# Small motorised slide for bench machines

**Who needs it and why**
- Builders of dispensers, test rigs and laboratory instruments need one ready-made axis that pushes or positions a load in small steps.
- We sell it boxed through dealers. It must arrive complete, bolt down and run from the customer's own driver.

**The product**
- A stepper-driven lead screw linear stage, used lying level.

**Performance**
- Stroke 120 mm, with a hard stop beyond each end.
- One motor turn moves the carriage 2.54 mm; 200 full steps a turn.
- Thrust 135 N for slow pressing moves; top speed 38.1 mm/s for traverse.
- Load on the carriage 300 N.
- Positioning accuracy 0.02 mm.
- A repeatable home signal, NPN, for 5 to 24 V inputs.

**Fits and connections**
- Motor face to NEMA 14: 35 mm frame, 22 mm pilot 2 mm high, four M3 on a 26 mm square.
- Customer's bed: four M3 screws from above, 25 x 150 mm apart.
- Customer's load plate: four M3 screws, 25 x 32 mm apart.
- Host driver: 24 V chopper, 1.5 A a phase.
- Two leads of about 0.5 m, with plugs that cannot be swapped.

**Size and mass**
- At most 265 mm long, 50 mm wide and 60 mm high, without leads.
- At most 0.9 kg.

**Use**
- Indoors, 5 to 40 °C, motor energised all day.
- The user can lubricate it without dismantling.

**Business**
- 2,000 a year.
- Mid-priced: cost matters, but not ahead of smooth, accurate travel.
- Later versions with another travel per turn should reuse nearly everything.
- Processes and suppliers are open.

---

**What the axis has to deliver**

At 2.54 mm a turn, 38.1 mm/s is 900 rpm and one full step is 2.54 / 200 = 0.0127 mm. The pressing case is the hard one: without losses, 135 N needs 135 x 0.00254 / 2π = 0.055 N m. Moving the payload is easy: 30 kg brought to full speed in 0.1 s takes 30 x 0.381 = 11 N.

If the customer pushes at the level of the load plate, 11 mm above the screw, the guide also sees 135 x 0.011 = 1.5 N m of pitching moment, on top of the 300 N.

**No room for a coupling**

A separate motor, coupling and screw is the usual layout. It adds about 20 mm of coupling and a bearing block of at least 9 mm. The stage without them is 34 (motor) + 15 (bracket) + 179 (open span) + 9 (end bracket) = 237 mm, so the coupled version reaches about 266 mm, which leaves nothing of the 265 mm limit. The screw therefore becomes the motor's shaft, and the motor's bearings take the thrust.

The rotor gets a short hollow shaft. The screw's 4.5 mm tail is bonded in it and drawn against a shoulder by an M4 nut. The motor is finished and tested before it gets a screw, so another travel per turn changes only screw and nut.

**Guide under the screw**

With the guide lying flat beside the screw, the motor reaches 17.5 mm to one side, and the screw's radius plus a 32 mm block reach 35.2 mm to the other. That is 52.7 mm, over the 50 mm limit. Under the screw it fits.

Two 8 mm rods could replace the rail. With 150 N each at mid-span and fixed ends they sag 150 x 179³ / (192 x 205,000 x 201) = 0.11 mm. A 15 mm ball rail bolted down every 40 mm has no such free span. The bought rail and block stand 16 mm high and also stop the carriage from turning.

**Thread, nut and grease**

A single-start thread of 2.54 mm pitch would be about 1.27 mm deep and leave a 3.8 mm core in a 6.35 mm screw. Two starts of 1.27 mm keep 5.08 mm. Over the whole span, pinned at both ends, that core buckles at about π² x 193,000 x 32.7 / 179² = 1.9 kN. The screw is bought rolled in stainless steel, with turned ends.

The nut is acetal with PTFE, with about 15 mm of thread. Contact pressure is 135 N over some 108 mm² of flank, or 1.2 MPa. It has 0.07 mm of backlash, because acetal outgrows steel: 15 mm x 95e-6 x 40 K = 0.057 mm. A tighter nut could bind when warm.

With PTFE grease I take friction as 0.10 and efficiency as 56%. The screw then asks 0.0546 / 0.56 = about 0.097 N m, and bearings and guide about 0.005 more. Dry, at a friction of 0.2, it asks 0.14 N m.

**A motor that pulls 0.10 N m**

The stator is a 17 mm pack with eight poles. The rotor has two 50-tooth cups, half a tooth pitch apart, either side of an axially magnetised disc, in an air gap of 0.06 mm. I estimate 0.18 N m holding and 0.12 N m from step to step, both to be tested. The second figure is the one to compare with 0.10. At full thrust a dry screw would stall it, so grease is part of the design.

Each coil has 26 turns of 0.36 mm wire. Four in series use about 5.6 m, or 0.95 ohm, and two phases at 1.5 A lose about 4.3 W at rest.

**Thrust with little end float**

Two 688 bearings flank the rotor. Rearward thrust goes straight into the rear cap. Forward thrust goes through a wave washer to the front cap. If the washer sat on a fixed shoulder, the float would inherit the stator pack's ±0.1 mm. Instead an M17 x 0.5 ring is run down until the washer is flat, backed off 15 degrees (0.5 x 15 / 360 = 0.02 mm) and locked.

The screw's far tip slides in a 695 bearing, so expansion of the frame does not load the thrust bearings.

**Frame, stops and home**

The 179 mm span is 120 mm of stroke, 1.5 mm of overrun at each end, a 49 mm carriage, and 7 mm of nut flange and screw heads. The brackets are the hard stops.

Thrust acts 27.5 mm above the motor bracket's foot. Tipping about the foot's edge, 7.2 mm from the screws, loads each of the two M3 screws with 135 x 27.5 / 7.2 / 2 = 258 N. They have 5.3 mm of thread in the bracket. Two dowels aim this bracket; the rail's end locates the other.

A slotted photo sensor on the motor bracket sees a steel flag on the carriage. No cable moves.

**How the pieces are made**

Base, brackets and carriage are milled from 6061 bar and black anodised. They are prismatic, and at 2,000 a year need no tooling beyond fixtures. The motor caps have deep pockets round a bearing boss, so they are die cast in A380 with draft, and seats, faces, holes and threads are then cut. Later versions share that tooling.

Coil formers and cable cover are moulded in glass-filled nylon. The nut is moulded, then its seat, pilot and thread are turned in one chucking so that they run true. Rotor shaft and preload ring are turned; the flag is laser cut and bent once. Stator and rotor packs, magnet, bearings, guide, screw and sensor are bought.

**Leads**

A junction board joins the coil ends to the four-core motor cable. Its tongue passes through the rear cap into a side cover, where a moulded strain relief sits in a notch and the cores lie slack. The motor lead ends in a four-pole XH plug, the sensor lead in a three-pole PH plug.

**Assembly and service**

The stator is wound, the rotor bonded and given its bearings, and the motor closed, preloaded, magnetised and tested. Bracket, screw and the carriage with its nut follow. The rail is screwed to the base and the block slid on. The drive drops onto the dowels, the end bracket slides over the screw's tip, and four screws go in from below.

The carriage screws are tightened after that, and the sensor goes on last. The carriage's screw holes give 0.2 mm of float, so the screw centres the carriage sideways on the block; in height there is only the nut's 0.12 mm of radial room. The screw stays open for greasing, due every 5 km, or about 20,000 return strokes.

**Check against the brief**

- Stroke and stops: met; 120 mm, and 123 mm between stops.
- Travel per turn and step: met; 2.54 mm and 0.0127 mm.
- Thrust 135 N: to be tested; about 0.10 N m needed against an estimated 0.12.
- Speed 38.1 mm/s: to be tested. Full thrust is not available at full speed.
- Load 300 N: to be tested, with the guide supplier's load and moment ratings.
- Accuracy 0.02 mm: to be tested when approached from one side. Heat alone can use it up: 10 K in the screw adds 120 x 17e-6 x 10 = 0.02 mm over the stroke, so the host must correct for it or the buyer name a reference temperature. Missed after a reversal, which loses 0.07 mm in the nut, plus up to 0.02 mm once forward thrust passes the washer's 20 N. The instruction sheet in the box must therefore have every move end away from the motor, against the load; a move toward the motor first runs 0.5 mm past its target, within the 1.5 mm overrun. It must also state that a load pulling away from the motor can still shift the carriage by 0.07 + 0.02 = 0.09 mm. The miss stays open: unless the buyer accepts one-sided accuracy, the lead nut needs a sprung second half, and the front bearing a washer that 135 N does not flatten.
- Home signal: NPN and 5 to 24 V met; repeatability to be tested.
- Motor face, bed and load holes: met; 35 mm frame, 22 x 2 mm pilot, M3 on 26 x 26, 25 x 150 and 25 x 32 mm. The carriage is moved aside to reach each pair of bed screws.
- Driver: met at 1.5 A, which takes 1.5 x 0.95 = 1.4 V of the 24 V.
- Leads and plugs: met; about 0.5 m each, and neither plug fits the other's socket.
- Size: met; 237 x 44 x 53 mm of 265 x 50 x 60, the width taken over the sensor's screw heads.
- Mass: met; 812 g of 900.
- 5 to 40 °C, energised all day: to be tested; I estimate a 105 °C winding in 50 °C air, against 130 °C for class B.
- Greasing in place: met; screw and rail tracks lie open between the brackets.
- Reuse for other versions: met; only screw and nut change.
- Price: not costed; quotes for 2,000 a year are needed before release.
- Boxed and complete: not shown; box and instruction sheet aren't in the model yet.

Other trade-offs: the greased screw can be driven back and there is no brake. With the stage level, weight doesn't move the carriage, but a pressed load can when the power goes; whether that calls for a brake is still to be asked of the buyer. The motor and its bracket stand 6.5 mm above the carriage top, so a load plate may overhang toward them by less than 7 mm. The screw is open and the carriage can close on a bracket with 135 N or more, so the stage needs a guard. This would be the host's, because it has to clear the customer's load, but the buyer has yet to agree; the instruction sheet must say to fit it before the motor is powered.

design.py (build123d, millimetres) builds the pieces and their assembly, and ends with product, the parts list, where each made piece names the folder of its shop programs. Its other words: bodies: what moves as one, the first standing still; joins: how the copies of a body hold; joints: a tree, each at 0 in the pose drawn; stops: copies that meet at the end of a range; couples: gears, screws, belts and cables; cables: drawn only; order: each copy with the way it comes from, and how far; show: about six seconds of the product at work; stands: false if it is held, hung or bolted down; mounted: what a wall, door or bench holds; in_place: wound, tied or threaded where it sits; carries: the load of its use; yearly: how many are made in a year; spec: the ratings, loads, sizes and flows of such a product; lead: screwed in along its way; drives: what moves each axis; tools: tool points with their payload. Part 1 of 2:

FILE: design.py
"""NEMA 14 lead screw linear stage: 120 mm stroke, 2.54 mm lead, with home sensor.

The screw runs along +y from the motor's face, and the base lies on z = 0.
"""
import math

from build123d import *


# ---- Stage
WIDTH = 35
STROKE = 120
OVERRUN = 1.5  # from each end of the stroke to its hard stop
SPAN = 179  # between the brackets, and the open length of the screw
POSITION = 54  # of the carriage, from home
EDGE = 0.3  # chamfer on milled edges and at the mouths of seats
BURR = 0.15  # chamfer at the mouths of screw holes

# ---- Tapped holes: thread -> pitch, tap drill
PITCH = {1.6: 0.35, 3: 0.5, 4: 0.7}
TAP_DRILL = {1.6: 1.25, 3: 2.5}
M3_CLEAR, M3_CLOSE, M3_CBORE, M3_HEAD_H = 3.4, 3.2, 6, 3
M1_6_CLEAR = 1.8

# ---- Miniature ball guide, size 15
RAIL_W, RAIL_H, RAIL_L, RAIL_PITCH, RAIL_HOLES = 15, 9.5, 200, 40, 5
RAIL_CBORE_DEPTH, TRACK_Z, TRACK_R = 4.5, 6.8, 1.2
GUIDE_H, BLOCK_W, BLOCK_H, BLOCK_L, BLOCK_STEEL_L = 16, 32, 12, 43, 27
BLOCK_HOLES, BLOCK_THREAD = (25, 20), 4
BLOCK_SPOTS = [(x * BLOCK_HOLES[0] / 2, y * BLOCK_HOLES[1] / 2) for x in (-1, 1) for y in (-1, 1)]
END_CAP_L, END_SEAL_T = (BLOCK_L - BLOCK_STEEL_L) / 2, 1.2
END_CAP_SCREWS, END_CAP_CBORE, END_CAP_THREAD = [(-9.4, 12.6), (9.4, 12.6)], (3.5, 1.3), 4.5  # M1.6

# ---- Motor bracket and end bracket
BRACKET_T, BRACKET_R = 15, 2
BRACKET_CBORE_DEPTH = 6.3  # leaves 1.2 mm between the tips of the mounting and tie screws
END_T, ARCH_R, SHOULDER_DROP, SHOULDER_R = 9, 9.5, 7, 3
END_Y = BRACKET_T + SPAN
FOOT_DROP = 27.5  # from the screw down to the brackets' feet
FOOT_X, FOOT_TAP, FOOT_DRILL = 12.5, 6.5, 8  # M3 from below
WINDOW_W, WINDOW_DROP = RAIL_W + 0.05, 18.5  # the rail's end locates the end bracket
MOTOR_WINDOW_W = RAIL_W + 0.4  # clear of the rail: two dowels aim the motor bracket
DOWEL_D, DOWEL_L, DOWEL_PLAY, DOWEL_PITCH = 2, 6, 0.02, 10  # m6, tight in the base and sliding in the bracket
DOWEL_SPOTS = [(side * FOOT_X, (BRACKET_T + side * DOWEL_PITCH) / 2) for side in (-1, 1)]
DOWEL_DRILL, DOWEL_ROOM, REAMER_ROOM = 1.9, 0.5, 0.6
RELIEF_D, RELIEF_SPOTS = 3, [(-RAIL_W / 2, -17.4), (RAIL_W / 2, -17.4)]
TIP_RECESS = 1.5
TIP_SEAT_PRESS, TIP_HOLE = 0.01, 10.5  # the tip bearing is pressed against the floor of its M7 seat

# ---- Base
BASE_L = END_Y + END_T
BASE_T, GROOVE_DEPTH, BASE_CBORE_DEPTH = 8, 2, 3.3
MOUNT_YS = (30, 180)  # the host's M3 screws
AXIS_Z = BASE_T + FOOT_DROP
RAIL_Z = BASE_T - GROOVE_DEPTH
RAIL_YS = [BASE_L / 2 + RAIL_PITCH * (k - (RAIL_HOLES - 1) / 2) for k in range(RAIL_HOLES)]
FOOT_SPOTS = [(x, y) for y in (BRACKET_T / 2, END_Y + END_T / 2) for x in (-FOOT_X, FOOT_X)]
MOUNT_SPOTS = [(x, y) for y in MOUNT_YS for x in (-FOOT_X, FOOT_X)]

# ---- Lead screw: rolled 1/4 inch trapezoidal, two starts, right hand; 2.54 mm / 200 steps = 0.0127 mm a full step
SCREW_D, LEAD, STARTS, ROOT_D, FLANK = 6.35, 2.54, 2, 5.08, 15
ROOT_FLAT, THREAD_PITCH = 0.5, LEAD / STARTS
TIP_FLOAT, TIP_PLAY = 0.5, 0.01  # the g6 tip slides in its bearing, so only the motor's bearings take thrust
THREAD_TO = END_Y + TIP_RECESS - TIP_FLOAT
TIP_L, TIP_SLOT = 6.5, (0.8, 1)  # a blade in the slot holds the screw while its nut is tightened
TAIL_D, TAIL_THREAD, TAIL_THREAD_L, TAIL_OUT, SHAFT_CHAMFER = 4.5, 4, 4.5, 2.9, 0.3
TAIL_NUT_AF, TAIL_NUT_H = 7, 2

# ---- Lead nut
FLANGE_D, FLANGE_FLAT, FLANGE_T, FLANGE_R, FLANGE_EDGE, NUT_PCD, NUT_MOUTH = 28.8, 8.9, 4, 1.5, 0.4, 22.2, 7.2
NUT_BORE, NUT_PLAY, NUT_L = 11, 0.04, 17  # its turned body is the pilot in the carriage's H7 bore
NUT_D = NUT_BORE - NUT_PLAY
NUT_MINOR, NUT_MAJOR = 5.35, 6.6  # 0.12 mm of radial room round the screw
BACKLASH = 0.07  # over 15 mm of thread, 40 K either way takes 0.06 of it
NUT_FLAT = round(THREAD_PITCH - ROOT_FLAT - (NUT_MAJOR - ROOT_D) * math.tan(math.radians(FLANK)) + BACKLASH, 3)
NUT_SPOTS = [(NUT_PCD / 2 * math.cos(math.radians(a)), NUT_PCD / 2 * math.sin(math.radians(a))) for a in (30, 150, 270)]
MOULD_DRAFT = 1  # degrees

# ---- Carriage
CARRIAGE_W, CARRIAGE_L, CARRIAGE_TOP = 33.5, 49, 11
CARRIAGE_DROP = AXIS_Z - RAIL_Z - GUIDE_H
LOAD_HOLES, LOAD_TAP, LOAD_DRILL = (25, 32), 6, 7.5
CARRIAGE_CBORE_DEPTH, NUT_TAP, NUT_DRILL = 12, 4.8, 5.6
HOME_Y = BRACKET_T + OVERRUN + M3_HEAD_H + FLANGE_T
CARRIAGE_Y = HOME_Y + POSITION  # its face toward the motor
BLOCK_Y = CARRIAGE_Y + CARRIAGE_L / 2

# ---- Home sensor and flag; y from the bracket's or carriage's face toward the motor, z from the screw
SENSOR_T, SENSOR_L, SENSOR_H, SENSOR_SLOT, SENSOR_Y, BEAM_Z = 6.8, 16, 13.4, 6, 7, -3
SENSOR_SCREW_Y, SENSOR_PITCH, SENSOR_COLLAR = 10, 8, (4.2, 0.8)
SENSOR_SCREW_L, SENSOR_HEAD_D, SENSOR_HEAD_H = 12, 5.5, 2
SENSOR_ZS = (BEAM_Z + SENSOR_PITCH / 2, BEAM_Z - SENSOR_PITCH / 2)
FLAG_T, FLAG_H, FLAG_BEND_R, FLAG_TOP = 1, 5, 0.8, -3.5
FLAG_FROM, FLAG_TO, NECK_TO = 1.8, 19.5, 5
FLAG_RELIEF, FLAG_RELIEF_DEPTH = 1, 2.3  # notch beside the bend
BLADE_IN, BLADE_OUT, BLADE_TIP, BLADE_R = 2.8, 6.4, -2.2, 0.5
BEAM_Y = HOME_Y + BLADE_TIP  # the blade breaks the beam at home
FLAG_SCREW_YS, FLAG_SCREW_Z = (10.5, 17.5), FLAG_TOP - FLAG_H / 2
SMALL_TAP, SMALL_DRILL = 2.6, 3.2  # M1.6 holes

# ---- Motor case: NEMA 14 face, 22 mm pilot and four M3 on a 26 mm square
FRAME, HOLE_SQUARE, PILOT_D, PILOT_H = 35, 26, 22, 2
FRONT_L, STACK_L, REAR_L = 8, 17, 9
MOTOR_L = FRONT_L + STACK_L + REAR_L
CAP_CORNER, CAP_CORNER_R, CAP_EDGE, CAP_DRAFT, TIE_CBORE_DEPTH = 2.3, 1, 0.5, 1, 2
POCKET_FLAT, POCKET_DEPTH, POCKET_DRAFT, POCKET_R, BOSS_D = 15.7, 5, 3, 0.8, 20.8
SPIGOT_H, SPIGOT_PLAY, PILOT_PLAY = 0.8, 0.02, 0.03
REAR_HOLE, NOTCH_W = 12, 12
RING_D, RING_PITCH, RING_L, RING_NOSE, RING_NOSE_D, RING_BORE = 17, 0.5, 4.2, 1.1, 15.6, 8
RING_RECESS = 0.8  # clears the bearing's inner ring and the shaft
RING_PIN_D, RING_PIN_PCD, RING_PIN_DEPTH = 2, 12.4, 2  # for a pin spanner
WASHER_D, WASHER_BORE, WASHER_STRIP, END_PLAY = 15.6, 12, 0.2, 0.02  # thrust beyond its 20 N flattens the washer by the end play
WASHER_T = WASHER_STRIP + END_PLAY
TIE_SPOTS = [(x * HOLE_SQUARE / 2, y * HOLE_SQUARE / 2) for x, y in ((1, 1), (-1, 1), (-1, -1), (1, -1))]
TIE_L, TIE_HEAD_D, TIE_HEAD_H = 27.5, 4.9, 1.9

# ---- Stator and rotor: packs of 0.5 mm silicon steel, interlocked in the die and pressed to length
SHEET, SEAM, SEAM_ANGLE, STACK_CORNER_D, STACK_BLEND = 0.5, 0.03, 12, 42.2, 4
STATOR_BORE, AIR_GAP, POLES, POLE_W, POLE_TEETH = 20, 0.06, 8, 3.2, 6
YOKE_FLAT, SHOE_FLAT, SLOT_MOUTH = 15.2, 11.3, 1.1
ROTOR_TEETH, TOOTH_GAP, TOOTH_DEPTH = 50, 0.78, 0.6  # 1.8 degrees a step; a tooth is 0.38 of the pitch
CUP_L, CUP_BORE, MAGNET_D, MAGNET_T, MAGNET_PLAY = 6.5, 9.5, 18.4, 1.5, 0.1
PIN_D, PIN_L, PIN_AT, PIN_DEPTH, PIN_PLAY = 1.5, 6, 7, 2.5, 0.01  # the pin holds the cups' stagger within 0.2 degrees
DIMPLE_D, DIMPLE_DEPTH, CUP_DIMPLES, STACK_DIMPLE_AT = 1, 0.25, 4, (15.6, 9.6)  # the interlocks
ROTOR_D = STATOR_BORE - 2 * AIR_GAP
STACK_Y = -FRONT_L - STACK_L / 2  # middle of stator and rotor
ROTOR_HALF = CUP_L + MAGNET_T / 2

# ---- Bearings: bore, outside, width, inner ring's outside
MOTOR_BEARING = (8, 16, 5, 10.6)  # 688
TIP_BEARING = (5, 13, 4, 7.6)  # 695
BALL_ROW_R, BALL_ROW_OUT = 1, 0.65
JOURNAL_D, SEAT_D, BEARING_W = MOTOR_BEARING[:3]
TIP_D, TIP_SEAT_D, TIP_SEAT_DEPTH = TIP_BEARING[0] - TIP_PLAY, TIP_BEARING[1] - TIP_SEAT_PRESS, TIP_RECESS + TIP_BEARING[2]

# ---- Rotor shaft: hollow, for the screw's tail, with a shoulder for each bearing
SHOULDER_L, COLLAR_D, COLLAR_L, SHAFT_OUT = 1.5, 11.5, 1, 0.3
SEAT_PRESS, UNDERCUT_L, UNDERCUT_DEPTH = 0.005, 0.8, 0.15  # bearing seats ground to k5, relieved at their shoulders
BOND_PLAY, FLAT_AT = 0.02, 4.3  # the flat drives the cups
ROTOR_SEAT_D = CUP_BORE - BOND_PLAY
COLLAR_Y = STACK_Y + ROTOR_HALF
FRONT_BEARING_Y, STEP_Y = COLLAR_Y + SHOULDER_L, STACK_Y - ROTOR_HALF - SHOULDER_L
WASHER_Y, REAR_BEARING_Y = FRONT_BEARING_Y + BEARING_W, STEP_Y - BEARING_W
SHAFT_FROM, SHAFT_TO = REAR_BEARING_Y - SHAFT_OUT, WASHER_Y + SHAFT_OUT
UNDERCUTS = [(JOURNAL_D, STEP_Y - UNDERCUT_L), (ROTOR_SEAT_D, COLLAR_Y - UNDERCUT_L), (JOURNAL_D, FRONT_BEARING_Y)]
TAIL_Y, TIP_Y = SHAFT_FROM - TAIL_OUT, THREAD_TO + TIP_L
SCREW_GROOVE_Y = SHAFT_TO - LEAD - THREAD_PITCH / 2  # where the screw's first groove crosses +x
NUT_GROOVE_Z = (CARRIAGE_Y - SCREW_GROOVE_Y - THREAD_PITCH / 2) % THREAD_PITCH  # the nut's groove takes the screw's crest
REAR_SEAT_Z = REAR_BEARING_Y + MOTOR_L
RING_THREAD_DEPTH, RING_BORE_DEPTH = RING_PITCH - WASHER_Y - WASHER_T - RING_NOSE, 0.2 - WASHER_Y  # below the motor's face

# ---- Coil formers, coils and junction board
LINER, LINER_PLAY, LINER_L, LINER_DRAFT, FORMER_MOUTH = 0.95, 0.05, 8.3, 0.5, 1.6
FORMER_PLATE, FORMER_WALL_H, GUARD_H, COIL_BUILD = 0.8, 3.3, 2.9, 2
PEG_AT, PEG_D, PEG_H, POST_W = 14.3, 1.2, 1.1, 2.2
BOARD_T, BOARD_IN, BOARD_STEP, BOARD_OUT, BOARD_W, TONGUE_W = 0.8, 11.4, 13.5, 22.4, 14.4, 10.4
BOARD_HOLE, COIL_PAD_X, LEAD_PAD_X, PAD_PITCH, LEAD_HOLE = 1.4, -13.4, -20.2, 2.3, 0.9
PEG_ANGLES = (180 - 180 / POLES, 180 + 180 / POLES)
PEG_SPOTS = [(PEG_AT * math.cos(math.radians(a)), PEG_AT * math.sin(math.radians(a))) for a in PEG_ANGLES]
PAD_YS = [PAD_PITCH * (1.5 - k) for k in range(4)]
STACK_REAR_Y = -FRONT_L - STACK_L
BOARD_Y = STACK_REAR_Y - FORMER_WALL_H
BOARD_HALF = [(-BOARD_IN, BOARD_W / 2), (-BOARD_STEP, BOARD_W / 2), (-BOARD_STEP - (BOARD_W - TONGUE_W) / 2, TONGUE_W / 2), (-BOARD_OUT, TONGUE_W / 2)]
BOARD_OUTLINE = BOARD_HALF + [(x, -y) for x, y in reversed(BOARD_HALF)]
WIRE_D, WIRE_R, CORE_D = 0.36, 12.7, 1.1  # winding wire, the circle that its links follow, and the cable's cores
COIL_HALF = STACK_L / 2 + FORMER_PLATE + COIL_BUILD

# ---- Cable cover; x from the motor's rear face, z outward
COVER_FROM, COVER_TO, COVER_W, COVER_BASE_H, COVER_H = 0.3, 14, 26, 4, 8
COVER_CORNER, HOOD_W, HOOD_TOP_W, HOOD_LEAN = (2.2, 3), 21.6, 13.5, 2.2
COVER_WALL, COVER_FLOOR, COVER_BOSS_D, COVER_CBORE, COVER_INSIDE_R = 1.4, 1, 7, 3.6, 0.4
COVER_SCREWS, SCALLOP_D = [(3.2, -9), (3.2, 9)], 4.8
MOTOR_CABLE_D, SENSOR_CABLE_D = 4.8, 3

# ---- Strain relief, moulded on the motor cable: its two flanges straddle the cover's front wall
GRIP_NECK, GRIP_SQUEEZE, GRIP_W, GRIP_IN, GRIP_OUT, GRIP_PLAY = 6.4, 0.2, 10, 2, 0.8, 0.2
GRIP_NOTCH = GRIP_NECK - GRIP_SQUEEZE
GRIP_FROM, GRIP_TO = COVER_TO - COVER_WALL - GRIP_PLAY - GRIP_IN, COVER_TO + GRIP_OUT
CABLE_X, JACKET_END = -FRAME / 2 - GRIP_NOTCH / 2, GRIP_FROM - MOTOR_L

# ---- Plugs at the cables' free ends: poles, pitch, size; neither fits the other's socket
MOTOR_PLUG, MOTOR_PLUG_AT = (4, 2.5, (12.3, 7.8, 4.8)), (-24, -57)  # XH
SENSOR_PLUG, SENSOR_PLUG_AT = (3, 2, (7.8, 6.9, 4.5)), (-24, -42)  # PH

# ---- Films: the dot closes the rear cap's centre hole
SEAL_D, LABEL, LABEL_Y, FILM = 20, (20, 12), -24.5, 0.1

LOW = (Align.CENTER, Align.CENTER, Align.MIN)
HIGH = (Align.CENTER, Align.CENTER, Align.MAX)


def slope(degrees):
    return math.tan(math.radians(degrees))


def facing(origin, normal):
    """A work plane on a face; holes go in against its normal."""
    return Plane(origin, z_dir=normal)


def blind_thread(thread, tap_depth, drill_depth):
    """The room of a blind tapped hole, from z = 0 downward."""
    with BuildPart() as room:
        Cylinder(thread / 2, tap_depth, align=HIGH)
        Cylinder(TAP_DRILL[thread] / 2, drill_depth, align=HIGH)
    return room.part


def mouth(d, size=BURR):
    """The room of a chamfer at the mouth of a hole, from z = 0 downward."""
    with BuildPart() as room:
        Cone(d / 2, d / 2 + size, size, align=HIGH)
    return room.part


def dowel_hole(d, depth):
    """The room of a blind reamed hole with its lead-in, from z = 0 downward."""
    lead_in = mouth(d, EDGE)
    with BuildPart() as room:
        Cylinder(d / 2, depth, align=HIGH)
        Cylinder(DOWEL_DRILL / 2, depth + REAMER_ROOM, align=HIGH)
        add(lead_in)
    return room.part


def octagon(flat):
    """Eight flats square to the poles, each this far from the axis."""
    with BuildSketch() as shape:
        RegularPolygon(flat, POLES, major_radius=False, rotation=180 / POLES)
    return shape.sketch


def thread_turn(radius, width, reach):
    """One turn of a trapezoidal groove that is this wide at the radius and opens over reach (inward if negative)."""
    mouth = width / 2 + abs(reach) * slope(FLANK)
    with BuildPart() as turn:
        with BuildLine():
            Helix(LEAD, LEAD, radius)
        with BuildSketch(Plane.XZ):
            Polygon((radius, -width / 2), (radius + reach, -mouth), (radius + reach, mouth), (radius, width / 2), align=None)
        sweep(is_frenet=True)
    return turn.part


# ======== Frame


def make_base():
    pin_hole = dowel_hole(DOWEL_D, DOWEL_L / 2)
    with BuildPart() as base:
        Box(WIDTH, BASE_L, BASE_T, align=(Align.CENTER, Align.MIN, Align.MIN))
        with Locations((0, BASE_L / 2, BASE_T)):
            Box(WINDOW_W, BASE_L, GROOVE_DEPTH, align=HIGH, mode=Mode.SUBTRACT)  # seat of the rail
        levels = base.edges().group_by(Axis.Z)
        chamfer(levels[0] + levels[-1], EDGE)
        with Locations(*[(0, y, RAIL_Z) for y in RAIL_YS]):
            Hole(3 / 2)  # M3
        with Locations(*[(x, y, BASE_T) for x, y in MOUNT_SPOTS]):
            CounterBoreHole(M3_CLEAR / 2, M3_CBORE / 2, BASE_CBORE_DEPTH)
        with Locations(*[facing((x, y, 0), (0, 0, -1)) for x, y in FOOT_SPOTS]):
            CounterBoreHole(M3_CLEAR / 2, M3_CBORE / 2, BASE_CBORE_DEPTH)
        with Locations(*[(x, y, BASE_T) for x, y in DOWEL_SPOTS]):
            add(pin_hole, mode=Mode.SUBTRACT)
    return base.part


def rail_window(width):
    """Where the rail runs into a bracket, with drilled reliefs at its corners."""
    with BuildSketch() as window:
        with Locations((0, -WINDOW_DROP)):
            Rectangle(width, FOOT_DROP, align=(Align.CENTER, Align.MAX))
        with Locations(*RELIEF_SPOTS):
            Circle(RELIEF_D / 2)
        with Locations((-width / 2, -FOOT_DROP), (width / 2, -FOOT_DROP)):
            RegularPolygon(EDGE, 4)  # lead-in
    return window.sketch


def make_motor_bracket():
    """Origin on the screw's axis at the motor's face; z points to the carriage and y up."""
    foot_hole, window = blind_thread(3, FOOT_TAP, FOOT_DRILL), rail_window(MOTOR_WINDOW_W)
    pin_hole = dowel_hole(DOWEL_D + DOWEL_PLAY, DOWEL_L / 2 + DOWEL_ROOM)
    with BuildPart() as bracket:
        with BuildSketch() as outline:
            with Locations((0, FRAME / 2)):
                Rectangle(WIDTH, FRAME / 2 + FOOT_DROP, align=(Align.CENTER, Align.MAX))
            fillet(outline.vertices().group_by(Axis.Y)[-1], BRACKET_R)
            Circle(PILOT_D / 2, mode=Mode.SUBTRACT)  # NEMA 14 pilot, H7
        extrude(amount=BRACKET_T)
        chamfer(bracket.edges().filter_by(Plane.XY), EDGE)
        extrude(window, amount=BRACKET_T, mode=Mode.SUBTRACT)
        with Locations(*[(x, y, BRACKET_T) for x, y in TIE_SPOTS]):
            CounterBoreHole(M3_CLEAR / 2, M3_CBORE / 2, BRACKET_CBORE_DEPTH)
        with Locations(*[facing((x, -FOOT_DROP, BRACKET_T / 2), (0, -1, 0)) for x in (-FOOT_X, FOOT_X)]):
            add(foot_hole, mode=Mode.SUBTRACT)
        with Locations(*[facing((-x, -FOOT_DROP, y), (0, -1, 0)) for x, y in DOWEL_SPOTS]):
            add(pin_hole, mode=Mode.SUBTRACT)
        with Locations(*[facing((WIDTH / 2, y, SENSOR_SCREW_Y), (1, 0, 0)) for y in SENSOR_ZS]):
            Cylinder(3 / 2, WIDTH / 2, align=HIGH, mode=Mode.SUBTRACT)  # M3 for the sensor, through to the bore
    return bracket.part


def make_end_bracket():
    """Origin on the screw's axis at the outer face; z points to the carriage and y up."""
    foot_hole, window = blind_thread(3, FOOT_TAP, FOOT_DRILL), rail_window(WINDOW_W)
    with BuildPart() as bracket:
        with BuildSketch() as outline:
            with Locations((0, -SHOULDER_DROP)):
                Rectangle(WIDTH, FOOT_DROP - SHOULDER_DROP, align=(Align.CENTER, Align.MAX))
            Rectangle(2 * ARCH_R, SHOULDER_DROP, align=(Align.CENTER, Align.MAX))
            Circle(ARCH_R)
            fillet(outline.vertices().filter_by_position(Axis.Y, -SHOULDER_DROP - 0.1, -SHOULDER_DROP + 0.1), SHOULDER_R)
        extrude(amount=END_T)
        with Locations((0, 0, END_T)):
            CounterBoreHole(TIP_HOLE / 2, TIP_SEAT_D / 2, TIP_SEAT_DEPTH)  # seat of the 695 bearing
        ends = bracket.edges().filter_by(Plane.XY).group_by(Axis.Z)
        chamfer(ends[0] + ends[-1], EDGE)
        extrude(window, amount=END_T, mode=Mode.SUBTRACT)
        with Locations(*[facing((x, -FOOT_DROP, END_T / 2), (0, -1, 0)) for x in (-FOOT_X, FOOT_X)]):
            add(foot_hole, mode=Mode.SUBTRACT)
    return bracket.part


# ======== Carriage


def make_carriage():
    """Origin on the screw's axis at the face that takes the nut."""
    load_hole = blind_thread(3, LOAD_TAP, LOAD_DRILL)
    nut_hole = blind_thread(3, NUT_TAP, NUT_DRILL)
    flag_hole = blind_thread(1.6, SMALL_TAP, SMALL_DRILL)
    wide_mouth, small_mouth = mouth(M3_CBORE), mouth(3)
    with BuildPart() as carriage:
        with Locations((0, 0, -CARRIAGE_DROP)):
            Box(CARRIAGE_W, CARRIAGE_L, CARRIAGE_DROP + CARRIAGE_TOP, align=(Align.CENTER, Align.MIN, Align.MIN))
        chamfer(carriage.edges(), EDGE)
        with Locations((0, CARRIAGE_L / 2, CARRIAGE_TOP)):
            with GridLocations(*BLOCK_HOLES, 2, 2):  # size 15 guide block; 0.2 mm of float lets the carriage follow the screw
                CounterBoreHole(M3_CLEAR / 2, M3_CBORE / 2, CARRIAGE_CBORE_DEPTH)
                add(wide_mouth, mode=Mode.SUBTRACT)
            with GridLocations(*LOAD_HOLES, 2, 2):
                add(load_hole, mode=Mode.SUBTRACT)
                add(small_mouth, mode=Mode.SUBTRACT)
        with Locations(Plane.XZ):
            CounterSinkHole(NUT_BORE / 2, NUT_BORE / 2 + EDGE, counter_sink_angle=90)
            with Locations(*NUT_SPOTS):
                add(nut_hole, mode=Mode.SUBTRACT)
        with Locations(*[facing((-CARRIAGE_W / 2, y, FLAG_SCREW_Z), (-1, 0, 0)) for y in FLAG_SCREW_YS]):
            add(flag_hole, mode=Mode.SUBTRACT)
    return carriage.part


def nut_flange():
    """The lead nut's flange as moulded. Origin at its seat; z points to the motor and y up."""
    with BuildPart() as flange:
        with BuildSketch() as outline:
            Circle(FLANGE_D / 2)
            RegularPolygon(FLANGE_FLAT, 3, major_radius=False, rotation=-90, mode=Mode.INTERSECT)
            fillet(outline.vertices(), FLANGE_R)
        extrude(amount=FLANGE_T, taper=MOULD_DRAFT)
        fillet(flange.edges().group_by(Axis.Z)[-1], FLANGE_EDGE)
        with Locations(*[(x, y, FLANGE_T) for x, y in NUT_SPOTS]):
            Hole(M3_CLEAR / 2)
    return flange.part


def nut_blank():
    """The lead nut before it is threaded."""
    flange = nut_flange()
    with BuildPart() as blank:
        add(flange)
        Cylinder(NUT_D / 2, NUT_L - FLANGE_T, align=HIGH)
        chamfer(blank.edges().sort_by(Axis.Z)[0], 2 * EDGE)
        with Locations((0, 0, FLANGE_T), facing((0, 0, FLANGE_T - NUT_L), (0, 0, -1))):
            CounterSinkHole(NUT_MINOR / 2, NUT_MOUTH / 2, counter_sink_angle=90)
    return blank.part


def make_lead_nut():
    blank, turn = nut_blank(), thread_turn(NUT_MAJOR / 2, NUT_FLAT, -0.8)
    first = math.floor((FLANGE_T - NUT_L - LEAD) / THREAD_PITCH) - 1
    with BuildPart() as nut:
        add(blank)
        with Locations(*[(0, 0, NUT_GROOVE_Z + k * THREAD_PITCH) for k in range(first, math.ceil(FLANGE_T / THREAD_PITCH))]):
            add(turn, mode=Mode.SUBTRACT)
    return nut.part


def make_flag():
    """Origin at the carriage's left side and front face, level with the screw."""
    bend_r, root = FLAG_BEND_R + FLAG_T, FLAG_T + FLAG_BEND_R
    with BuildPart() as flag:
        with BuildSketch(Plane.YZ):  # the plate
            Polygon((FLAG_FROM, FLAG_TOP - FLAG_H), (FLAG_TO, FLAG_TOP - FLAG_H), (FLAG_TO, FLAG_TOP), (NECK_TO + FLAG_RELIEF, FLAG_TOP),
                    (NECK_TO + FLAG_RELIEF, FLAG_TOP - FLAG_RELIEF_DEPTH), (NECK_TO, FLAG_TOP - FLAG_RELIEF_DEPTH), (NECK_TO, FLAG_TOP - bend_r),
                    (FLAG_FROM, FLAG_TOP - bend_r), align=None)
            with Locations(*[(y, FLAG_SCREW_Z) for y in FLAG_SCREW_YS]):
                Circle(M1_6_CLEAR / 2, mode=Mode.SUBTRACT)
        extrude(amount=-FLAG_T)
        with BuildSketch(Plane.XZ.offset(-FLAG_FROM)):  # the bend
            with Locations((-root, FLAG_TOP - bend_r)):
                Circle(bend_r)
                Circle(FLAG_BEND_R, mode=Mode.SUBTRACT)
                Rectangle(bend_r, bend_r, align=Align.MIN, mode=Mode.INTERSECT)
        extrude(amount=FLAG_FROM - NECK_TO)
        with BuildSketch(Plane.XY.offset(FLAG_TOP)) as blade:  # the blade that breaks the beam
            Polygon((-root, FLAG_FROM), (-root, NECK_TO), (-BLADE_OUT, NECK_TO), (-BLADE_OUT, BLADE_TIP), (-BLADE_IN, BLADE_TIP),
                    (-BLADE_IN, FLAG_FROM), align=None)
            fillet(blade.vertices().filter_by_position(Axis.X, -BLADE_OUT - 1, -root - 0.1), BLADE_R)
        extrude(amount=-FLAG_T)
    return flag.part


# ======== Screw and rotor


def make_lead_screw():
    """Rolled stock with the screw works' turned ends; z = 0 is the motor's face."""
    stud, tail, crest, tip, c = TAIL_THREAD / 2, (TAIL_D - BOND_PLAY) / 2, SCREW_D / 2, TIP_D / 2, SHAFT_CHAMFER
    turn, stud_to = thread_turn(ROOT_D / 2, ROOT_FLAT, 0.8), TAIL_Y + TAIL_THREAD_L
    with BuildPart() as screw:
        with BuildSketch(Plane.XZ):
            Polygon((0, TAIL_Y), (stud - c, TAIL_Y), (stud, TAIL_Y + c), (stud, stud_to), (tail, stud_to + c), (tail, SHAFT_TO), (crest, SHAFT_TO),
                    (crest, THREAD_TO - c), (crest - c, THREAD_TO), (tip, THREAD_TO), (tip, TIP_Y - c), (tip - c, TIP_Y), (0, TIP_Y), align=None)
        revolve(axis=Axis.Z)
        with Locations((0, 0, TIP_Y)):
            Box(SCREW_D, *TIP_SLOT, align=HIGH, mode=Mode.SUBTRACT)
        with Locations(*[(0, 0, SCREW_GROOVE_Y + k * THREAD_PITCH) for k in range(math.ceil((THREAD_TO - SCREW_GROOVE_Y) / THREAD_PITCH) + 1)]):
            add(turn, mode=Mode.SUBTRACT)
    return screw.part


def make_rotor_shaft():
    """Non-magnetic. Each bearing goes on from its own end; z = 0 is the motor's face."""
    bore, journal, seat, collar, c = TAIL_D / 2, (JOURNAL_D + SEAT_PRESS) / 2, ROTOR_SEAT_D / 2, COLLAR_D / 2, SHAFT_CHAMFER
    with BuildPart() as shaft:
        with BuildSketch(Plane.XZ):
            Polygon((bore, SHAFT_FROM + c), (bore + c, SHAFT_FROM), (journal - c, SHAFT_FROM), (journal, SHAFT_FROM + c), (journal, STEP_Y),
                    (seat, STEP_Y), (seat, COLLAR_Y), (collar, COLLAR_Y), (collar, COLLAR_Y + COLLAR_L), (seat, COLLAR_Y + COLLAR_L),
                    (seat, FRONT_BEARING_Y), (journal, FRONT_BEARING_Y), (journal, SHAFT_TO - c), (journal - c, SHAFT_TO), (bore + c, SHAFT_TO),
                    (bore, SHAFT_TO - c), align=None)
            with Locations(*[(d / 2 - UNDERCUT_DEPTH, y) for d, y in UNDERCUTS]):
                Rectangle(1, UNDERCUT_L, align=Align.MIN, mode=Mode.SUBTRACT)
        revolve(axis=Axis.Z)
        with Locations((FLAT_AT, 0, STEP_Y)):
            Box(CUP_BORE, CUP_BORE, COLLAR_Y - STEP_Y, align=(Align.MIN, Align.CENTER, Align.MIN), mode=Mode.SUBTRACT)
    return shaft.part


def make_rotor_cup():
    """z = 0 lies on the magnet. The teeth stand a quarter pitch off the pin's blind hole, so two cups that face each other are half a pitch apart."""
    with BuildPart() as cup:
        with BuildSketch(mode=Mode.PRIVATE) as bore:
            Circle(CUP_BORE / 2)
            with Locations((FLAT_AT + BOND_PLAY, 0)):
                Rectangle(CUP_BORE, CUP_BORE, align=(Align.MIN, Align.CENTER), mode=Mode.SUBTRACT)
        with BuildSketch():
            Circle(ROTOR_D / 2)
            with PolarLocations(ROTOR_D / 2, ROTOR_TEETH, start_angle=90 / ROTOR_TEETH):
                Rectangle(2 * TOOTH_DEPTH, TOOTH_GAP, mode=Mode.SUBTRACT)
            add(bore.sketch, mode=Mode.SUBTRACT)
        extrude(amount=CUP_L)
        chamfer([edge for end in cup.faces().filter_by(Plane.XY) for edge in end.inner_wires().edges()], EDGE)
        with Locations((PIN_AT, 0, 0)):
            Cylinder((PIN_D + PIN_PLAY) / 2, PIN_DEPTH, align=LOW, mode=Mode.SUBTRACT)
        with Locations((0, 0, CUP_L)):
            with PolarLocations(PIN_AT, CUP_DIMPLES, start_angle=180 / CUP_DIMPLES):
                Hole(DIMPLE_D / 2, DIMPLE_DEPTH)
    return cup.part


def ring(outside, bore, length):
    with BuildPart() as part:
        Cylinder(outside / 2, length, align=LOW)
        Hole(bore / 2)
    return part.part


def make_rotor_magnet():
    with BuildPart() as magnet:
        Cylinder(MAGNET_D / 2, MAGNET_T, align=LOW)
        Hole((CUP_BORE + MAGNET_PLAY) / 2)
        with Locations((PIN_AT, 0, 0)):
            Hole(PIN_D / 2 + MAGNET_PLAY)
    return magnet.part


# ======== Stator


def make_stator_stack():
    """The seams between its sheets show on the outside."""
    yoke, shoes, tooth_pitch = octagon(YOKE_FLAT), octagon(SHOE_FLAT), 360 / ROTOR_TEETH
    with BuildSketch() as outline:
        Rectangle(FRAME, FRAME)
        Circle(STACK_CORNER_D / 2, mode=Mode.INTERSECT)
        fillet(outline.vertices(), STACK_BLEND)
    with BuildPart() as seam:  # a shallow vee, where two sheared edges meet
        Box(FRAME + 2, FRAME + 2, 0.8 * SHEET)
        extrude(offset(outline.sketch, -SEAM, mode=Mode.PRIVATE), amount=SHEET / 2, both=True, taper=-SEAM_ANGLE, mode=Mode.SUBTRACT)
    with BuildPart() as stack:
        with BuildSketch():
            add(outline.sketch)
            add(yoke, mode=Mode.SUBTRACT)
            add(shoes)
            with PolarLocations((YOKE_FLAT + SHOE_FLAT) / 2, POLES):
                Rectangle(YOKE_FLAT - SHOE_FLAT + 1, POLE_W)
            Circle(STATOR_BORE / 2, mode=Mode.SUBTRACT)
            with PolarLocations(SHOE_FLAT, POLES, start_angle=180 / POLES):
                Rectangle(4, SLOT_MOUTH, mode=Mode.SUBTRACT)
            for gap in range(POLE_TEETH - 1):
                with PolarLocations(STATOR_BORE / 2, POLES, start_angle=(gap - POLE_TEETH / 2 + 1) * tooth_pitch):
                    Rectangle(2 * TOOTH_DEPTH, TOOTH_GAP, mode=Mode.SUBTRACT)
            with Locations(*TIE_SPOTS):
                Circle(M3_CLOSE / 2, mode=Mode.SUBTRACT)
        extrude(amount=STACK_L)
        for across, along in (STACK_DIMPLE_AT, STACK_DIMPLE_AT[::-1]):
            with GridLocations(2 * across, 2 * along, 2, 2):
                Hole(DIMPLE_D / 2, DIMPLE_DEPTH)
        with Locations(*[(0, 0, k * SHEET) for k in range(1, round(STACK_L / SHEET))]):
            add(seam.part, mode=Mode.SUBTRACT)
    return stack.part


def make_coil_former():
    """Stands on the stack's end at z = 0; its liners reach down into the eight slots."""
    outside, inside = octagon(YOKE_FLAT - LINER_PLAY), octagon(SHOE_FLAT + LINER_PLAY)
    room_out, room_in = octagon(YOKE_FLAT - LINER), octagon(SHOE_FLAT + LINER)
    middle, reach = (YOKE_FLAT + SHOE_FLAT) / 2, YOKE_FLAT - SHOE_FLAT + 1
    with BuildSketch() as rooms:  # where the wire lies
        add(room_out)
        add(room_in, mode=Mode.SUBTRACT)
        with PolarLocations(middle, POLES):
            Rectangle(reach, POLE_W + 2 * LINER, mode=Mode.SUBTRACT)
        with PolarLocations(SHOE_FLAT + LINER, POLES, start_angle=180 / POLES):
            Rectangle(3, FORMER_MOUTH)
    with BuildSketch() as plate:
        add(outside)
        add(inside, mode=Mode.SUBTRACT)
        add(rooms.sketch, mode=Mode.SUBTRACT)
    with BuildSketch() as liners:
        add(plate.sketch)
        with PolarLocations(middle, POLES):
            Rectangle(reach, POLE_W + 2 * LINER_PLAY, mode=Mode.SUBTRACT)
    with BuildPart() as former:
        extrude(plate.sketch, amount=FORMER_PLATE)
        extrude(liners.sketch, amount=-LINER_L, taper=LINER_DRAFT)
        with BuildSketch(Plane.XY.offset(FORMER_PLATE)):  # guards that keep the wire off the rotor
            add(plate.sketch)
            add(room_in, mode=Mode.INTERSECT)
        extrude(amount=GUARD_H - FORMER_PLATE)
        with BuildSketch():  # outer wall, with two posts for the board
            add(outside)
            add(room_out, mode=Mode.SUBTRACT)
            for angle in PEG_ANGLES:
                with PolarLocations(PEG_AT + 0.35, 1, start_angle=angle):
                    SlotCenterToCenter(0.7, POST_W)
        extrude(amount=FORMER_WALL_H)
        with Locations(*[(x, y, FORMER_WALL_H) for x, y in PEG_SPOTS]):
            Cylinder(PEG_D / 2, PEG_H, align=LOW)
    return former.part


def make_coil():
    """Wound round a pole that points along x; the stack lies along z."""
    wide, long = POLE_W + 2 * LINER, STACK_L + 2 * FORMER_PLATE
    with BuildPart() as coil:
        with BuildSketch(Plane.YZ.offset(SHOE_FLAT + LINER)):
            RectangleRounded(wide + 2 * COIL_BUILD, long + 2 * COIL_BUILD, COIL_BUILD)
            Rectangle(wide, long, mode=Mode.SUBTRACT)
        extrude(amount=YOKE_FLAT - SHOE_FLAT - 2 * LINER)
    return coil.part


def make_junction_board():
    """Origin on the motor's axis."""
    with BuildPart() as board:
        with BuildSketch():
            Polygon(*BOARD_OUTLINE, align=None)
            with Locations(*PEG_SPOTS):
                Circle(BOARD_HOLE / 2, mode=Mode.SUBTRACT)
            with Locations(*[(LEAD_PAD_X, y) for y in PAD_YS]):
                Circle(LEAD_HOLE / 2, mode=Mode.SUBTRACT)
        extrude(amount=BOARD_T)
    return board.part


# ======== Motor case


def cap_section(below):
    """A cap's outline, this far from its face on the stack."""
    side = FRAME - 2 * below * slope(CAP_DRAFT)
    with BuildSketch() as section:
        Rectangle(side, side)
        chamfer(section.vertices(), CAP_CORNER - 0.6 * below * slope(CAP_DRAFT))
        fillet(section.vertices(), CAP_CORNER_R - below * slope(CAP_DRAFT))
    return section.sketch


def cap_pocket(length, stock=0):
    """The cored room for the coils' ends, round the bearing boss, in a cap of this length."""
    depth, grow = POCKET_DEPTH + stock, stock * slope(POCKET_DRAFT)
    opening = octagon(POCKET_FLAT + grow)
    with BuildPart() as pocket:
        with BuildSketch(Plane.XY.offset(length + stock)):
            add(opening)
        extrude(amount=-depth, taper=POCKET_DRAFT)
        with Locations((0, 0, length - POCKET_DEPTH)):
            Cone(BOSS_D / 2 + POCKET_DEPTH * slope(POCKET_DRAFT), BOSS_D / 2 - grow, depth, align=LOW, mode=Mode.SUBTRACT)
        fillet(pocket.edges().group_by(Axis.Z)[0], POCKET_R)
    return pocket.part


def cap_body(length, back=0, stock=0):
    """A cap's drafted outside, from its outer face at z = 0 to the stack."""
    outer, inner = cap_section(length + back), cap_section(-stock)
    with BuildPart() as body:
        with BuildSketch(Plane.XY.offset(-back)):
            add(outer)
        with BuildSketch(Plane.XY.offset(length + stock)):
            add(inner)
        loft()
    return body.part


def spigot(length):
    """Centres a cap in the stator's bore."""
    with BuildPart() as part:
        with Locations((0, 0, length)):
            Cylinder((STATOR_BORE - SPIGOT_PLAY) / 2, SPIGOT_H, align=LOW)
        chamfer(part.edges().sort_by(Axis.Z)[-1], EDGE)
    return part.part


def make_front_cap():
    """Origin at the mounting face; z points to the stack."""
    body, pocket, centring = cap_body(FRONT_L), cap_pocket(FRONT_L), spigot(FRONT_L)
    with BuildPart() as cap:
        add(body)
        add(pocket, mode=Mode.SUBTRACT)
        add(centring)
        Cylinder((PILOT_D - PILOT_PLAY) / 2, PILOT_H, align=HIGH)
        chamfer(cap.edges().sort_by(Axis.Z)[0], EDGE)
        with Locations((0, 0, FRONT_L + SPIGOT_H)):
            CounterSinkHole(SEAT_D / 2, SEAT_D / 2 + EDGE, counter_sink_angle=90)  # seat of the 688 bearing, H7
        with Locations((0, 0, -PILOT_H)):  # M17 x 0.5 for the preload ring
            Cylinder((RING_D - RING_PITCH) / 2, PILOT_H + RING_BORE_DEPTH, align=LOW, mode=Mode.SUBTRACT)
            Cylinder(RING_D / 2, PILOT_H + RING_THREAD_DEPTH, align=LOW, mode=Mode.SUBTRACT)
        with Locations(*[(x, y, FRONT_L) for x, y in TIE_SPOTS]):
            Hole(3 / 2)  # M3 through: tie screws from behind, mounting screws from the front
    return cap.part


def board_notch(stock=0):
    """Where the junction board leaves the rear cap."""
    with BuildPart() as notch:
        with BuildSketch(Plane.XY.offset(REAR_L + stock)):
            with Locations((-FRAME / 2, 0)):
                Rectangle(8, NOTCH_W + 2 * stock * slope(POCKET_DRAFT))
        extrude(amount=-POCKET_DEPTH - stock, taper=POCKET_DRAFT)
    return notch.part


def make_rear_cap():
    """Origin at the rear face; z points to the stack."""
    body, pocket, centring, notch = cap_body(REAR_L), cap_pocket(REAR_L), spigot(REAR_L), board_notch()
    cover_hole, tie_mouth = blind_thread(1.6, SMALL_TAP, SMALL_DRILL), mouth(M3_CBORE)
    with BuildPart() as cap:
        add(body)
        fillet(cap.edges().group_by(Axis.Z)[0], CAP_EDGE)
        with Locations((-FRAME / 2, 0, CAP_EDGE)):  # milled land under the cable cover
            Box(1, COVER_W, REAR_L - CAP_EDGE, align=(Align.MIN, Align.CENTER, Align.MIN))
        add(pocket, mode=Mode.SUBTRACT)
        add(notch, mode=Mode.SUBTRACT)
        add(centring)
        with Locations((0, 0, REAR_L + SPIGOT_H)):
            CounterSinkHole(SEAT_D / 2, SEAT_D / 2 + EDGE, REAR_L + SPIGOT_H - REAR_SEAT_Z, 90)  # seat of the 688 bearing, H7
            Hole(REAR_HOLE / 2)
        with Locations(*[facing((x, y, 0), (0, 0, -1)) for x, y in TIE_SPOTS]):
            CounterBoreHole(M3_CLOSE / 2, M3_CBORE / 2, TIE_CBORE_DEPTH)
            add(tie_mouth, mode=Mode.SUBTRACT)
        with Locations(*[facing((-FRAME / 2, y, z), (-1, 0, 0)) for z, y in COVER_SCREWS]):
            add(cover_hole, mode=Mode.SUBTRACT)
    return cap.part


def make_preload_ring():
    """Its nose at z = 0 presses the wave washer on the front bearing's outer ring."""
    with BuildPart() as part:
        with BuildSketch(Plane.XZ):
            Polygon((RING_BORE / 2, RING_RECESS), (WASHER_BORE / 2, RING_RECESS), (WASHER_BORE / 2, 0), (RING_NOSE_D / 2, 0), (RING_NOSE_D / 2, RING_NOSE),
                    (RING_D / 2 - EDGE, RING_NOSE), (RING_D / 2, RING_NOSE + EDGE), (RING_D / 2, RING_L), (RING_BORE / 2, RING_L), align=None)
        revolve(axis=Axis.Z)
        with Locations((0, 0, RING_L)):
            with PolarLocations(RING_PIN_PCD / 2, 2):
                Hole(RING_PIN_D / 2, RING_PIN_DEPTH)
    return part.part


def cover_section(rear, front, width, corner):
    """An outline of the cable cover, with its two rear corners cut."""
    dx, dy = corner
    with BuildSketch() as section:
        Polygon((rear, dy - width / 2), (rear + dx, -width / 2), (front, -width / 2), (front, width / 2), (rear + dx, width / 2), (rear, width / 2 - dy), align=None)
    return section.sketch


def cover_solid(wall=0):
    """The cover's outside, or with a wall its room: a skirt, and a hood that leans in from it."""
    lean = COVER_BASE_H * slope(MOULD_DRAFT)
    rear, front = COVER_FROM + wall, COVER_TO - wall
    skirt = cover_section(rear, front, COVER_W - 2 * wall, COVER_CORNER)
    foot = cover_section(rear + lean, front - lean, HOOD_W - 1.6 * wall, (0.6, 0.8))
    top = cover_section(rear + HOOD_LEAN - wall / 2, front - 3 * lean, HOOD_TOP_W - wall, (0.3, 0.4))
    with BuildPart() as solid:
        extrude(skirt, amount=COVER_BASE_H - wall, taper=MOULD_DRAFT)
        with BuildSketch(Plane.XY.offset(COVER_BASE_H - wall)):
            add(foot)
        with BuildSketch(Plane.XY.offset(COVER_H - wall)):
            add(top)
        loft()
    return solid.part


def arch(width):
    """As high as it is wide, with a round top; it stands on y = 0."""
    with BuildSketch() as shape:
        Rectangle(width, width / 2, align=(Align.CENTER, Align.MIN))
        with Locations((0, width / 2)):
            Circle(width / 2)
    return shape.sketch


def cover_room():
    """The cover's inside, less its screw bosses, with the notch that takes the strain relief."""
    inside, notch = cover_solid(COVER_WALL), arch(GRIP_NOTCH)
    with BuildPart() as room:
        add(inside)
        with Locations(*COVER_SCREWS):
            Cone(COVER_BOSS_D / 2, COVER_BOSS_D / 2 + COVER_H * slope(MOULD_DRAFT), COVER_H, align=LOW, mode=Mode.SUBTRACT)
        fillet(room.edges().group_by(Axis.Z)[-1], COVER_INSIDE_R)
        with BuildSketch(Plane.YZ.offset(COVER_TO)):
            add(notch)
        extrude(amount=-2 * COVER_WALL)
    return room.part


def make_cable_cover():
    outside, room, flare = cover_solid(), cover_room(), COVER_H * slope(MOULD_DRAFT)
    with BuildPart() as cover:
        add(outside)
        add(room, mode=Mode.SUBTRACT)
        with Locations(*[(x, y, COVER_FLOOR) for x, y in COVER_SCREWS]):
            Cone(COVER_CBORE / 2, COVER_CBORE / 2 + flare, COVER_H, align=LOW, mode=Mode.SUBTRACT)
            Hole(M1_6_CLEAR / 2)
        with Locations(*[(x, y, COVER_BASE_H) for x, y in COVER_SCREWS]):
            Cone(SCALLOP_D / 2, SCALLOP_D / 2 + flare, COVER_H, align=LOW, mode=Mode.SUBTRACT)
    return cover.part


# ======== Bought parts


def make_strain_relief():
    """In the cable cover's coordinates."""
    neck = arch(GRIP_NECK)
    with BuildPart() as relief:
        with BuildSketch(Plane.YZ.offset(GRIP_FROM)):
            add(neck)
        extrude(amount=GRIP_TO - GRIP_FROM)
        for start, thickness in ((GRIP_FROM, GRIP_IN), (COVER_TO, GRIP_OUT)):
            with BuildSketch(Plane.YZ.offset(start)):
                RectangleRounded(GRIP_W, GRIP_NECK, 1, align=(Align.CENTER, Align.MIN))
            extrude(amount=thickness)
        with Locations(facing((GRIP_TO, 0, GRIP_NOTCH / 2), (1, 0, 0))):
            Hole(MOTOR_CABLE_D / 2)
    return relief.part


def make_guide_rail():
    with BuildPart() as rail:
        with BuildSketch(Plane.XZ) as section:
            Rectangle(RAIL_W, RAIL_H, align=(Align.CENTER, Align.MIN))
            chamfer(section.vertices(), 0.5)
            with Locations((-RAIL_W / 2, TRACK_Z), (RAIL_W / 2, TRACK_Z)):
                Circle(TRACK_R, mode=Mode.SUBTRACT)
        extrude(amount=RAIL_L / 2, both=True)
        with Locations((0, 0, RAIL_H)):
            with GridLocations(0, RAIL_PITCH, 1, RAIL_HOLES):
                CounterBoreHole(3.5 / 2, M3_CBORE / 2, RAIL_CBORE_DEPTH)
    return rail.part


def block_section(width, top, play):
    with BuildSketch() as section:
        with Locations((0, GUIDE_H - BLOCK_H)):
            Rectangle(width, top - GUIDE_H + BLOCK_H, align=(Align.CENTER, Align.MIN))
        Rectangle(RAIL_W + 0.6, RAIL_H + 0.3, align=(Align.CENTER, Align.MIN), mode=Mode.SUBTRACT)
        with Locations((-RAIL_W / 2, TRACK_Z), (RAIL_W / 2, TRACK_Z)):
            Circle(TRACK_R - play)
    return section.sketch


def make_guide_block():
    section = block_section(BLOCK_W, GUIDE_H, 0.02)
    with BuildPart() as block:
        with BuildSketch(Plane.XZ):
            add(section)
            with Locations((0, GUIDE_H)):
                Rectangle(RAIL_W + 2, 0.8, mode=Mode.SUBTRACT)
        extrude(amount=BLOCK_STEEL_L / 2, both=True)
        with Locations((0, 0, GUIDE_H)):
            with GridLocations(*BLOCK_HOLES, 2, 2):
                Hole(3 / 2, BLOCK_THREAD + 0.5)
        for end in (-1, 1):
            with Locations(*[facing((x, end * BLOCK_STEEL_L / 2, z), (0, end, 0)) for x, z in END_CAP_SCREWS]):
                Hole(1.6 / 2, END_CAP_THREAD)
    return block.part


def make_guide_end_cap():
    """Ball return with its end seal; it reaches toward -y."""
    body, lip = block_section(BLOCK_W - 0.6, GUIDE_H - 0.5, 0.2), block_section(BLOCK_W - 1.4, GUIDE_H - 0.9, 0.05)
    with BuildPart() as cap:
        with BuildSketch(Plane.XZ):
            add(body)
        extrude(amount=END_CAP_L - END_SEAL_T)
        with BuildSketch(Plane.XZ.offset(END_CAP_L - END_SEAL_T)):
            add(lip)
        extrude(amount=END_SEAL_T)
        with Locations(*[facing((x, -END_CAP_L, z), (0, -1, 0)) for x, z in END_CAP_SCREWS]):
            CounterBoreHole(M1_6_CLEAR / 2, END_CAP_CBORE[0] / 2, END_CAP_CBORE[1])
    return cap.part


def make_home_sensor():
    """Origin at its back, on the face that lies on the bracket; the slot opens toward +y."""
    with BuildPart() as sensor:
        with BuildSketch(Plane.YZ):
            Rectangle(SENSOR_L, SENSOR_H, align=(Align.MIN, Align.CENTER))
            with Locations((SENSOR_L, 0)):
                Rectangle(2 * SENSOR_SLOT, SENSOR_SLOT, mode=Mode.SUBTRACT)
            with Locations(*[(SENSOR_SCREW_Y - SENSOR_Y, z - BEAM_Z) for z in SENSOR_ZS]):
                Circle(M3_CLOSE / 2, mode=Mode.SUBTRACT)
        extrude(amount=-SENSOR_T)
        with Locations((-SENSOR_T / 2, BEAM_Y - SENSOR_Y, 0)):  # the beam's two windows
            Box(0.8, 1.2, SENSOR_SLOT + 0.6, mode=Mode.SUBTRACT)
        with BuildSketch(Plane.XZ):  # the lid's seam
            with Locations((-SENSOR_T / 2, 0)):
                Rectangle(SENSOR_T - 1.2, SENSOR_H - 1.2)
        extrude(amount=-0.3, mode=Mode.SUBTRACT)
        with BuildSketch(Plane.XZ.offset(-0.3)):  # the cable's collar
            with Locations((-SENSOR_T / 2, 0)):
                Circle(SENSOR_COLLAR[0] / 2)
        extrude(amount=SENSOR_COLLAR[1] + 0.3)
    return sensor.part


def make_inner_ring(bore, outside, width, shoulder):
    """With its raceway."""
    with BuildPart() as inner:
        Cylinder(shoulder / 2, width, align=LOW)
        with Locations((0, 0, width / 2)):
            Torus(shoulder / 2 + BALL_ROW_OUT, BALL_ROW_R + 0.01, mode=Mode.SUBTRACT)
        Hole(bore / 2)
    return inner.part

def make_outer_ring(bore, outside, width, shoulder):
    with BuildPart() as outer:
        Cylinder(outside / 2, width, align=LOW)
        chamfer(outer.edges().filter_by(GeomType.CIRCLE), 0.2)
        Hole(shoulder / 2 + 0.05)
        with Locations((0, 0, width / 2)):
            Torus(shoulder / 2 + BALL_ROW_OUT, BALL_ROW_R)
        with Locations((0, 0, 0), (0, 0, width)):
            Cylinder(outside / 2 - 1.1, 0.5, mode=Mode.SUBTRACT)
            Torus(outside / 2 - 1.7, 0.45, mode=Mode.SUBTRACT)  # the shield's crimp
    return outer.part


def shank(thread, length):
    with BuildPart() as part:
        Cylinder(thread / 2, length, align=HIGH)
        chamfer(part.edges().sort_by(Axis.Z)[0], 0.12 * thread)
    return part.part


def make_cap_screw(length):
    """ISO 4762 M3."""
    stem = shank(3, length)
    with BuildPart() as screw:
        Cylinder(5.5 / 2, M3_HEAD_H, align=LOW)
        chamfer(screw.edges().sort_by(Axis.Z)[-1], 0.3)
        with BuildSketch(Plane.XY.offset(M3_HEAD_H)):
            RegularPolygon(2.5 / 2, 6, major_radius=False)
        extrude(amount=-1.65, mode=Mode.SUBTRACT)
        add(stem)
    return screw.part


def make_tail_nut():
    """ISO 4035 M4."""
    with BuildPart() as nut:
        with BuildSketch():
            RegularPolygon(TAIL_NUT_AF / 2, 6, major_radius=False)
        extrude(amount=TAIL_NUT_H)
        Hole(TAIL_THREAD / 2)
    return nut.part


def make_dowel(d, length):
    """ISO 2338."""
    with BuildPart() as pin:
        Cylinder(d / 2, length, align=LOW)
        chamfer(pin.edges().filter_by(GeomType.CIRCLE), d / 10)
    return pin.part


def make_pan_screw(thread, length, head_d, head_h, crown=0.55):
    """Pan head with a cross recess."""
    stem = shank(thread, length)
    with BuildPart() as screw:
        Cylinder(head_d / 2, head_h, align=LOW)
        fillet(screw.edges().sort_by(Axis.Z)[-1], crown * head_h)
        with Locations((0, 0, head_h)):
            Cone(0.1 * head_d, 0.18 * head_d, 0.65 * head_h, align=HIGH, mode=Mode.SUBTRACT)
        for plane in (Plane.XZ, Plane.YZ):
            with BuildSketch(plane):
                Polygon((-0.1 * head_d, 0.35 * head_h), (0.1 * head_d, 0.35 * head_h), (0.32 * head_d, head_h), (-0.32 * head_d, head_h), align=None)
            extrude(amount=0.07 * head_d, both=True, mode=Mode.SUBTRACT)
        add(stem)
    return screw.part


def make_film(width, length):
    with BuildPart() as film:
        with BuildSketch():
            Circle(width / 2) if width == length else Ellipse(width / 2, length / 2)
        extrude(amount=FILM)
    return film.part


def make_plug(poles, pitch, size):
    """Lies on the floor; the cable enters at y = 0."""
    with BuildPart() as plug:
        Box(*size, align=(Align.CENTER, Align.MAX, Align.MIN))
        with Locations((0, -size[1] / 2, size[2])):
            with GridLocations((poles - 1) * pitch, 0, 2, 1):
                Box(1, size[1], 0.8, align=LOW)  # keys
        with Locations(facing((0, -size[1], size[2] / 2), (0, -1, 0))):
            with GridLocations(0, pitch, 1, poles):
                Box(1, 1, 4, align=HIGH, mode=Mode.SUBTRACT)
    return plug.part


# ======== Places


def forward(y, x=0, z=0, turn=0):
    """A piece's z along the screw, away from the motor; x and z are measured from the screw."""
    return Location((x, y, AXIS_Z + z)) * Rot(-90, 0, 0) * Rot(0, 0, turn)


def backward(y, x=0, z=0, turn=0):
    """A piece's z toward the motor's rear, its y up."""
    return Location((x, y, AXIS_Z + z)) * Rot(90, 0, 0) * Rot(0, 0, turn)


def leftward(x, y, z):
    """A piece's z out of the stage's left side, its x along the screw."""
    return Plane((x, y, AXIS_Z + z), x_dir=(0, 1, 0), z_dir=(-1, 0, 0)).location


if __name__ == "__main__":
    cup, former, coil, dowel = make_rotor_cup(), make_coil_former(), make_coil(), make_dowel(DOWEL_D, DOWEL_L)
    inner_ring, outer_ring = make_inner_ring(*MOTOR_BEARING), make_outer_ring(*MOTOR_BEARING)
    end_cap, end_cap_screw = make_guide_end_cap(), make_pan_screw(1.6, 10, 3.2, 1.3)
    end_cap_seat = BLOCK_L / 2 - END_CAP_CBORE[1]
    screw_8, screw_10, screw_12, screw_16 = make_cap_screw(8), make_cap_screw(10), make_cap_screw(12), make_cap_screw(16)
    tie_screw, small_screw = make_pan_screw(3, TIE_L, TIE_HEAD_D, TIE_HEAD_H), make_pan_screw(1.6, 3, 3.2, 1.3)
    sensor_screw = make_pan_screw(3, SENSOR_SCREW_L, SENSOR_HEAD_D, SENSOR_HEAD_H, crown=0.8)
    assembly = Compound(children=[
        Location((0, 0, 0)) * make_base(),  # Base-1
        Location((0, BASE_L / 2, RAIL_Z)) * make_guide_rail(),  # Guide rail-1
        *[Location((0, y, RAIL_Z + RAIL_H - RAIL_CBORE_DEPTH)) * screw_10 for y in RAIL_YS],  # Rail screw
        *[Location((x, y, BASE_T - DOWEL_L / 2)) * dowel for x, y in DOWEL_SPOTS],  # Bracket dowel
        forward(0, turn=180) * make_motor_bracket(),  # Motor bracket-1
        backward(BASE_L) * make_end_bracket(),  # End bracket-1
        *[Location((x, y, BASE_CBORE_DEPTH), (180, 0, 0)) * screw_10 for x, y in FOOT_SPOTS],  # Bracket screw
        *[forward(BRACKET_T - BRACKET_CBORE_DEPTH, x, z) * screw_12 for x, z in TIE_SPOTS],  # Motor screw
        backward(0) * make_front_cap(),  # Front cap-1
        forward(-MOTOR_L) * make_rear_cap(),  # Rear cap-1
        forward(STACK_REAR_Y) * make_stator_stack(),  # Stator stack-1
        backward(STACK_REAR_Y) * former,  # Coil former-1
        forward(-FRONT_L) * former,  # Coil former-2
        *[backward(STACK_Y, turn=k * 360 / POLES) * coil for k in range(POLES)],  # Coil
        backward(BOARD_Y) * make_junction_board(),  # Junction board-1
        *[backward(TIE_CBORE_DEPTH - MOTOR_L, x, z) * tie_screw for x, z in TIE_SPOTS],  # Tie screw
        forward(WASHER_Y) * ring(WASHER_D, WASHER_BORE, WASHER_T),  # Wave washer-1
        forward(WASHER_Y + WASHER_T) * make_preload_ring(),  # Preload ring-1
        leftward(-FRAME / 2, -MOTOR_L, 0) * make_cable_cover(),  # Cable cover-1
        leftward(-FRAME / 2, -MOTOR_L, 0) * make_strain_relief(),  # Strain relief-1
        *[leftward(-FRAME / 2 - COVER_FLOOR, y - MOTOR_L, z) * small_screw for y, z in COVER_SCREWS],  # Cover screw
        backward(-MOTOR_L) * make_film(SEAL_D, SEAL_D),  # Rear seal-1
        Location((0, LABEL_Y, AXIS_Z + FRAME / 2)) * make_film(*LABEL),  # Label-1
        forward(0) * make_lead_screw(),  # Lead screw-1
        backward(SHAFT_FROM) * make_tail_nut(),  # Tail nut-1
        forward(0) * make_rotor_shaft(),  # Rotor shaft-1
        forward(STACK_Y + MAGNET_T / 2) * cup,  # Rotor cup-1
        backward(STACK_Y - MAGNET_T / 2) * cup,  # Rotor cup-2
        forward(STACK_Y - MAGNET_T / 2) * make_rotor_magnet(),  # Rotor magnet-1
        forward(STACK_Y - PIN_L / 2, PIN_AT) * make_dowel(PIN_D, PIN_L),  # Rotor pin-1
        forward(FRONT_BEARING_Y) * inner_ring,  # Front bearing inner ring-1
        forward(FRONT_BEARING_Y) * outer_ring,  # Front bearing outer ring-1
        forward(REAR_BEARING_Y) * inner_ring,  # Rear bearing inner ring-1
        forward(REAR_BEARING_Y) * outer_ring,  # Rear bearing outer ring-1
        forward(END_Y + TIP_RECESS) * make_inner_ring(*TIP_BEARING),  # Tip bearing inner ring-1
        forward(END_Y + TIP_RECESS) * make_outer_ring(*TIP_BEARING),  # Tip bearing outer ring-1
        Location((0, BLOCK_Y, RAIL_Z)) * make_guide_block(),  # Guide block-1
        Location((0, BLOCK_Y - BLOCK_STEEL_L / 2, RAIL_Z)) * end_cap,  # Guide end cap-1
        Location((0, BLOCK_Y + BLOCK_STEEL_L / 2, RAIL_Z), (0, 0, 180)) * end_cap,  # Guide end cap-2
        *[backward(BLOCK_Y - end_cap_seat, x, RAIL_Z + z - AXIS_Z) * end_cap_screw for x, z in END_CAP_SCREWS],  # End cap screw
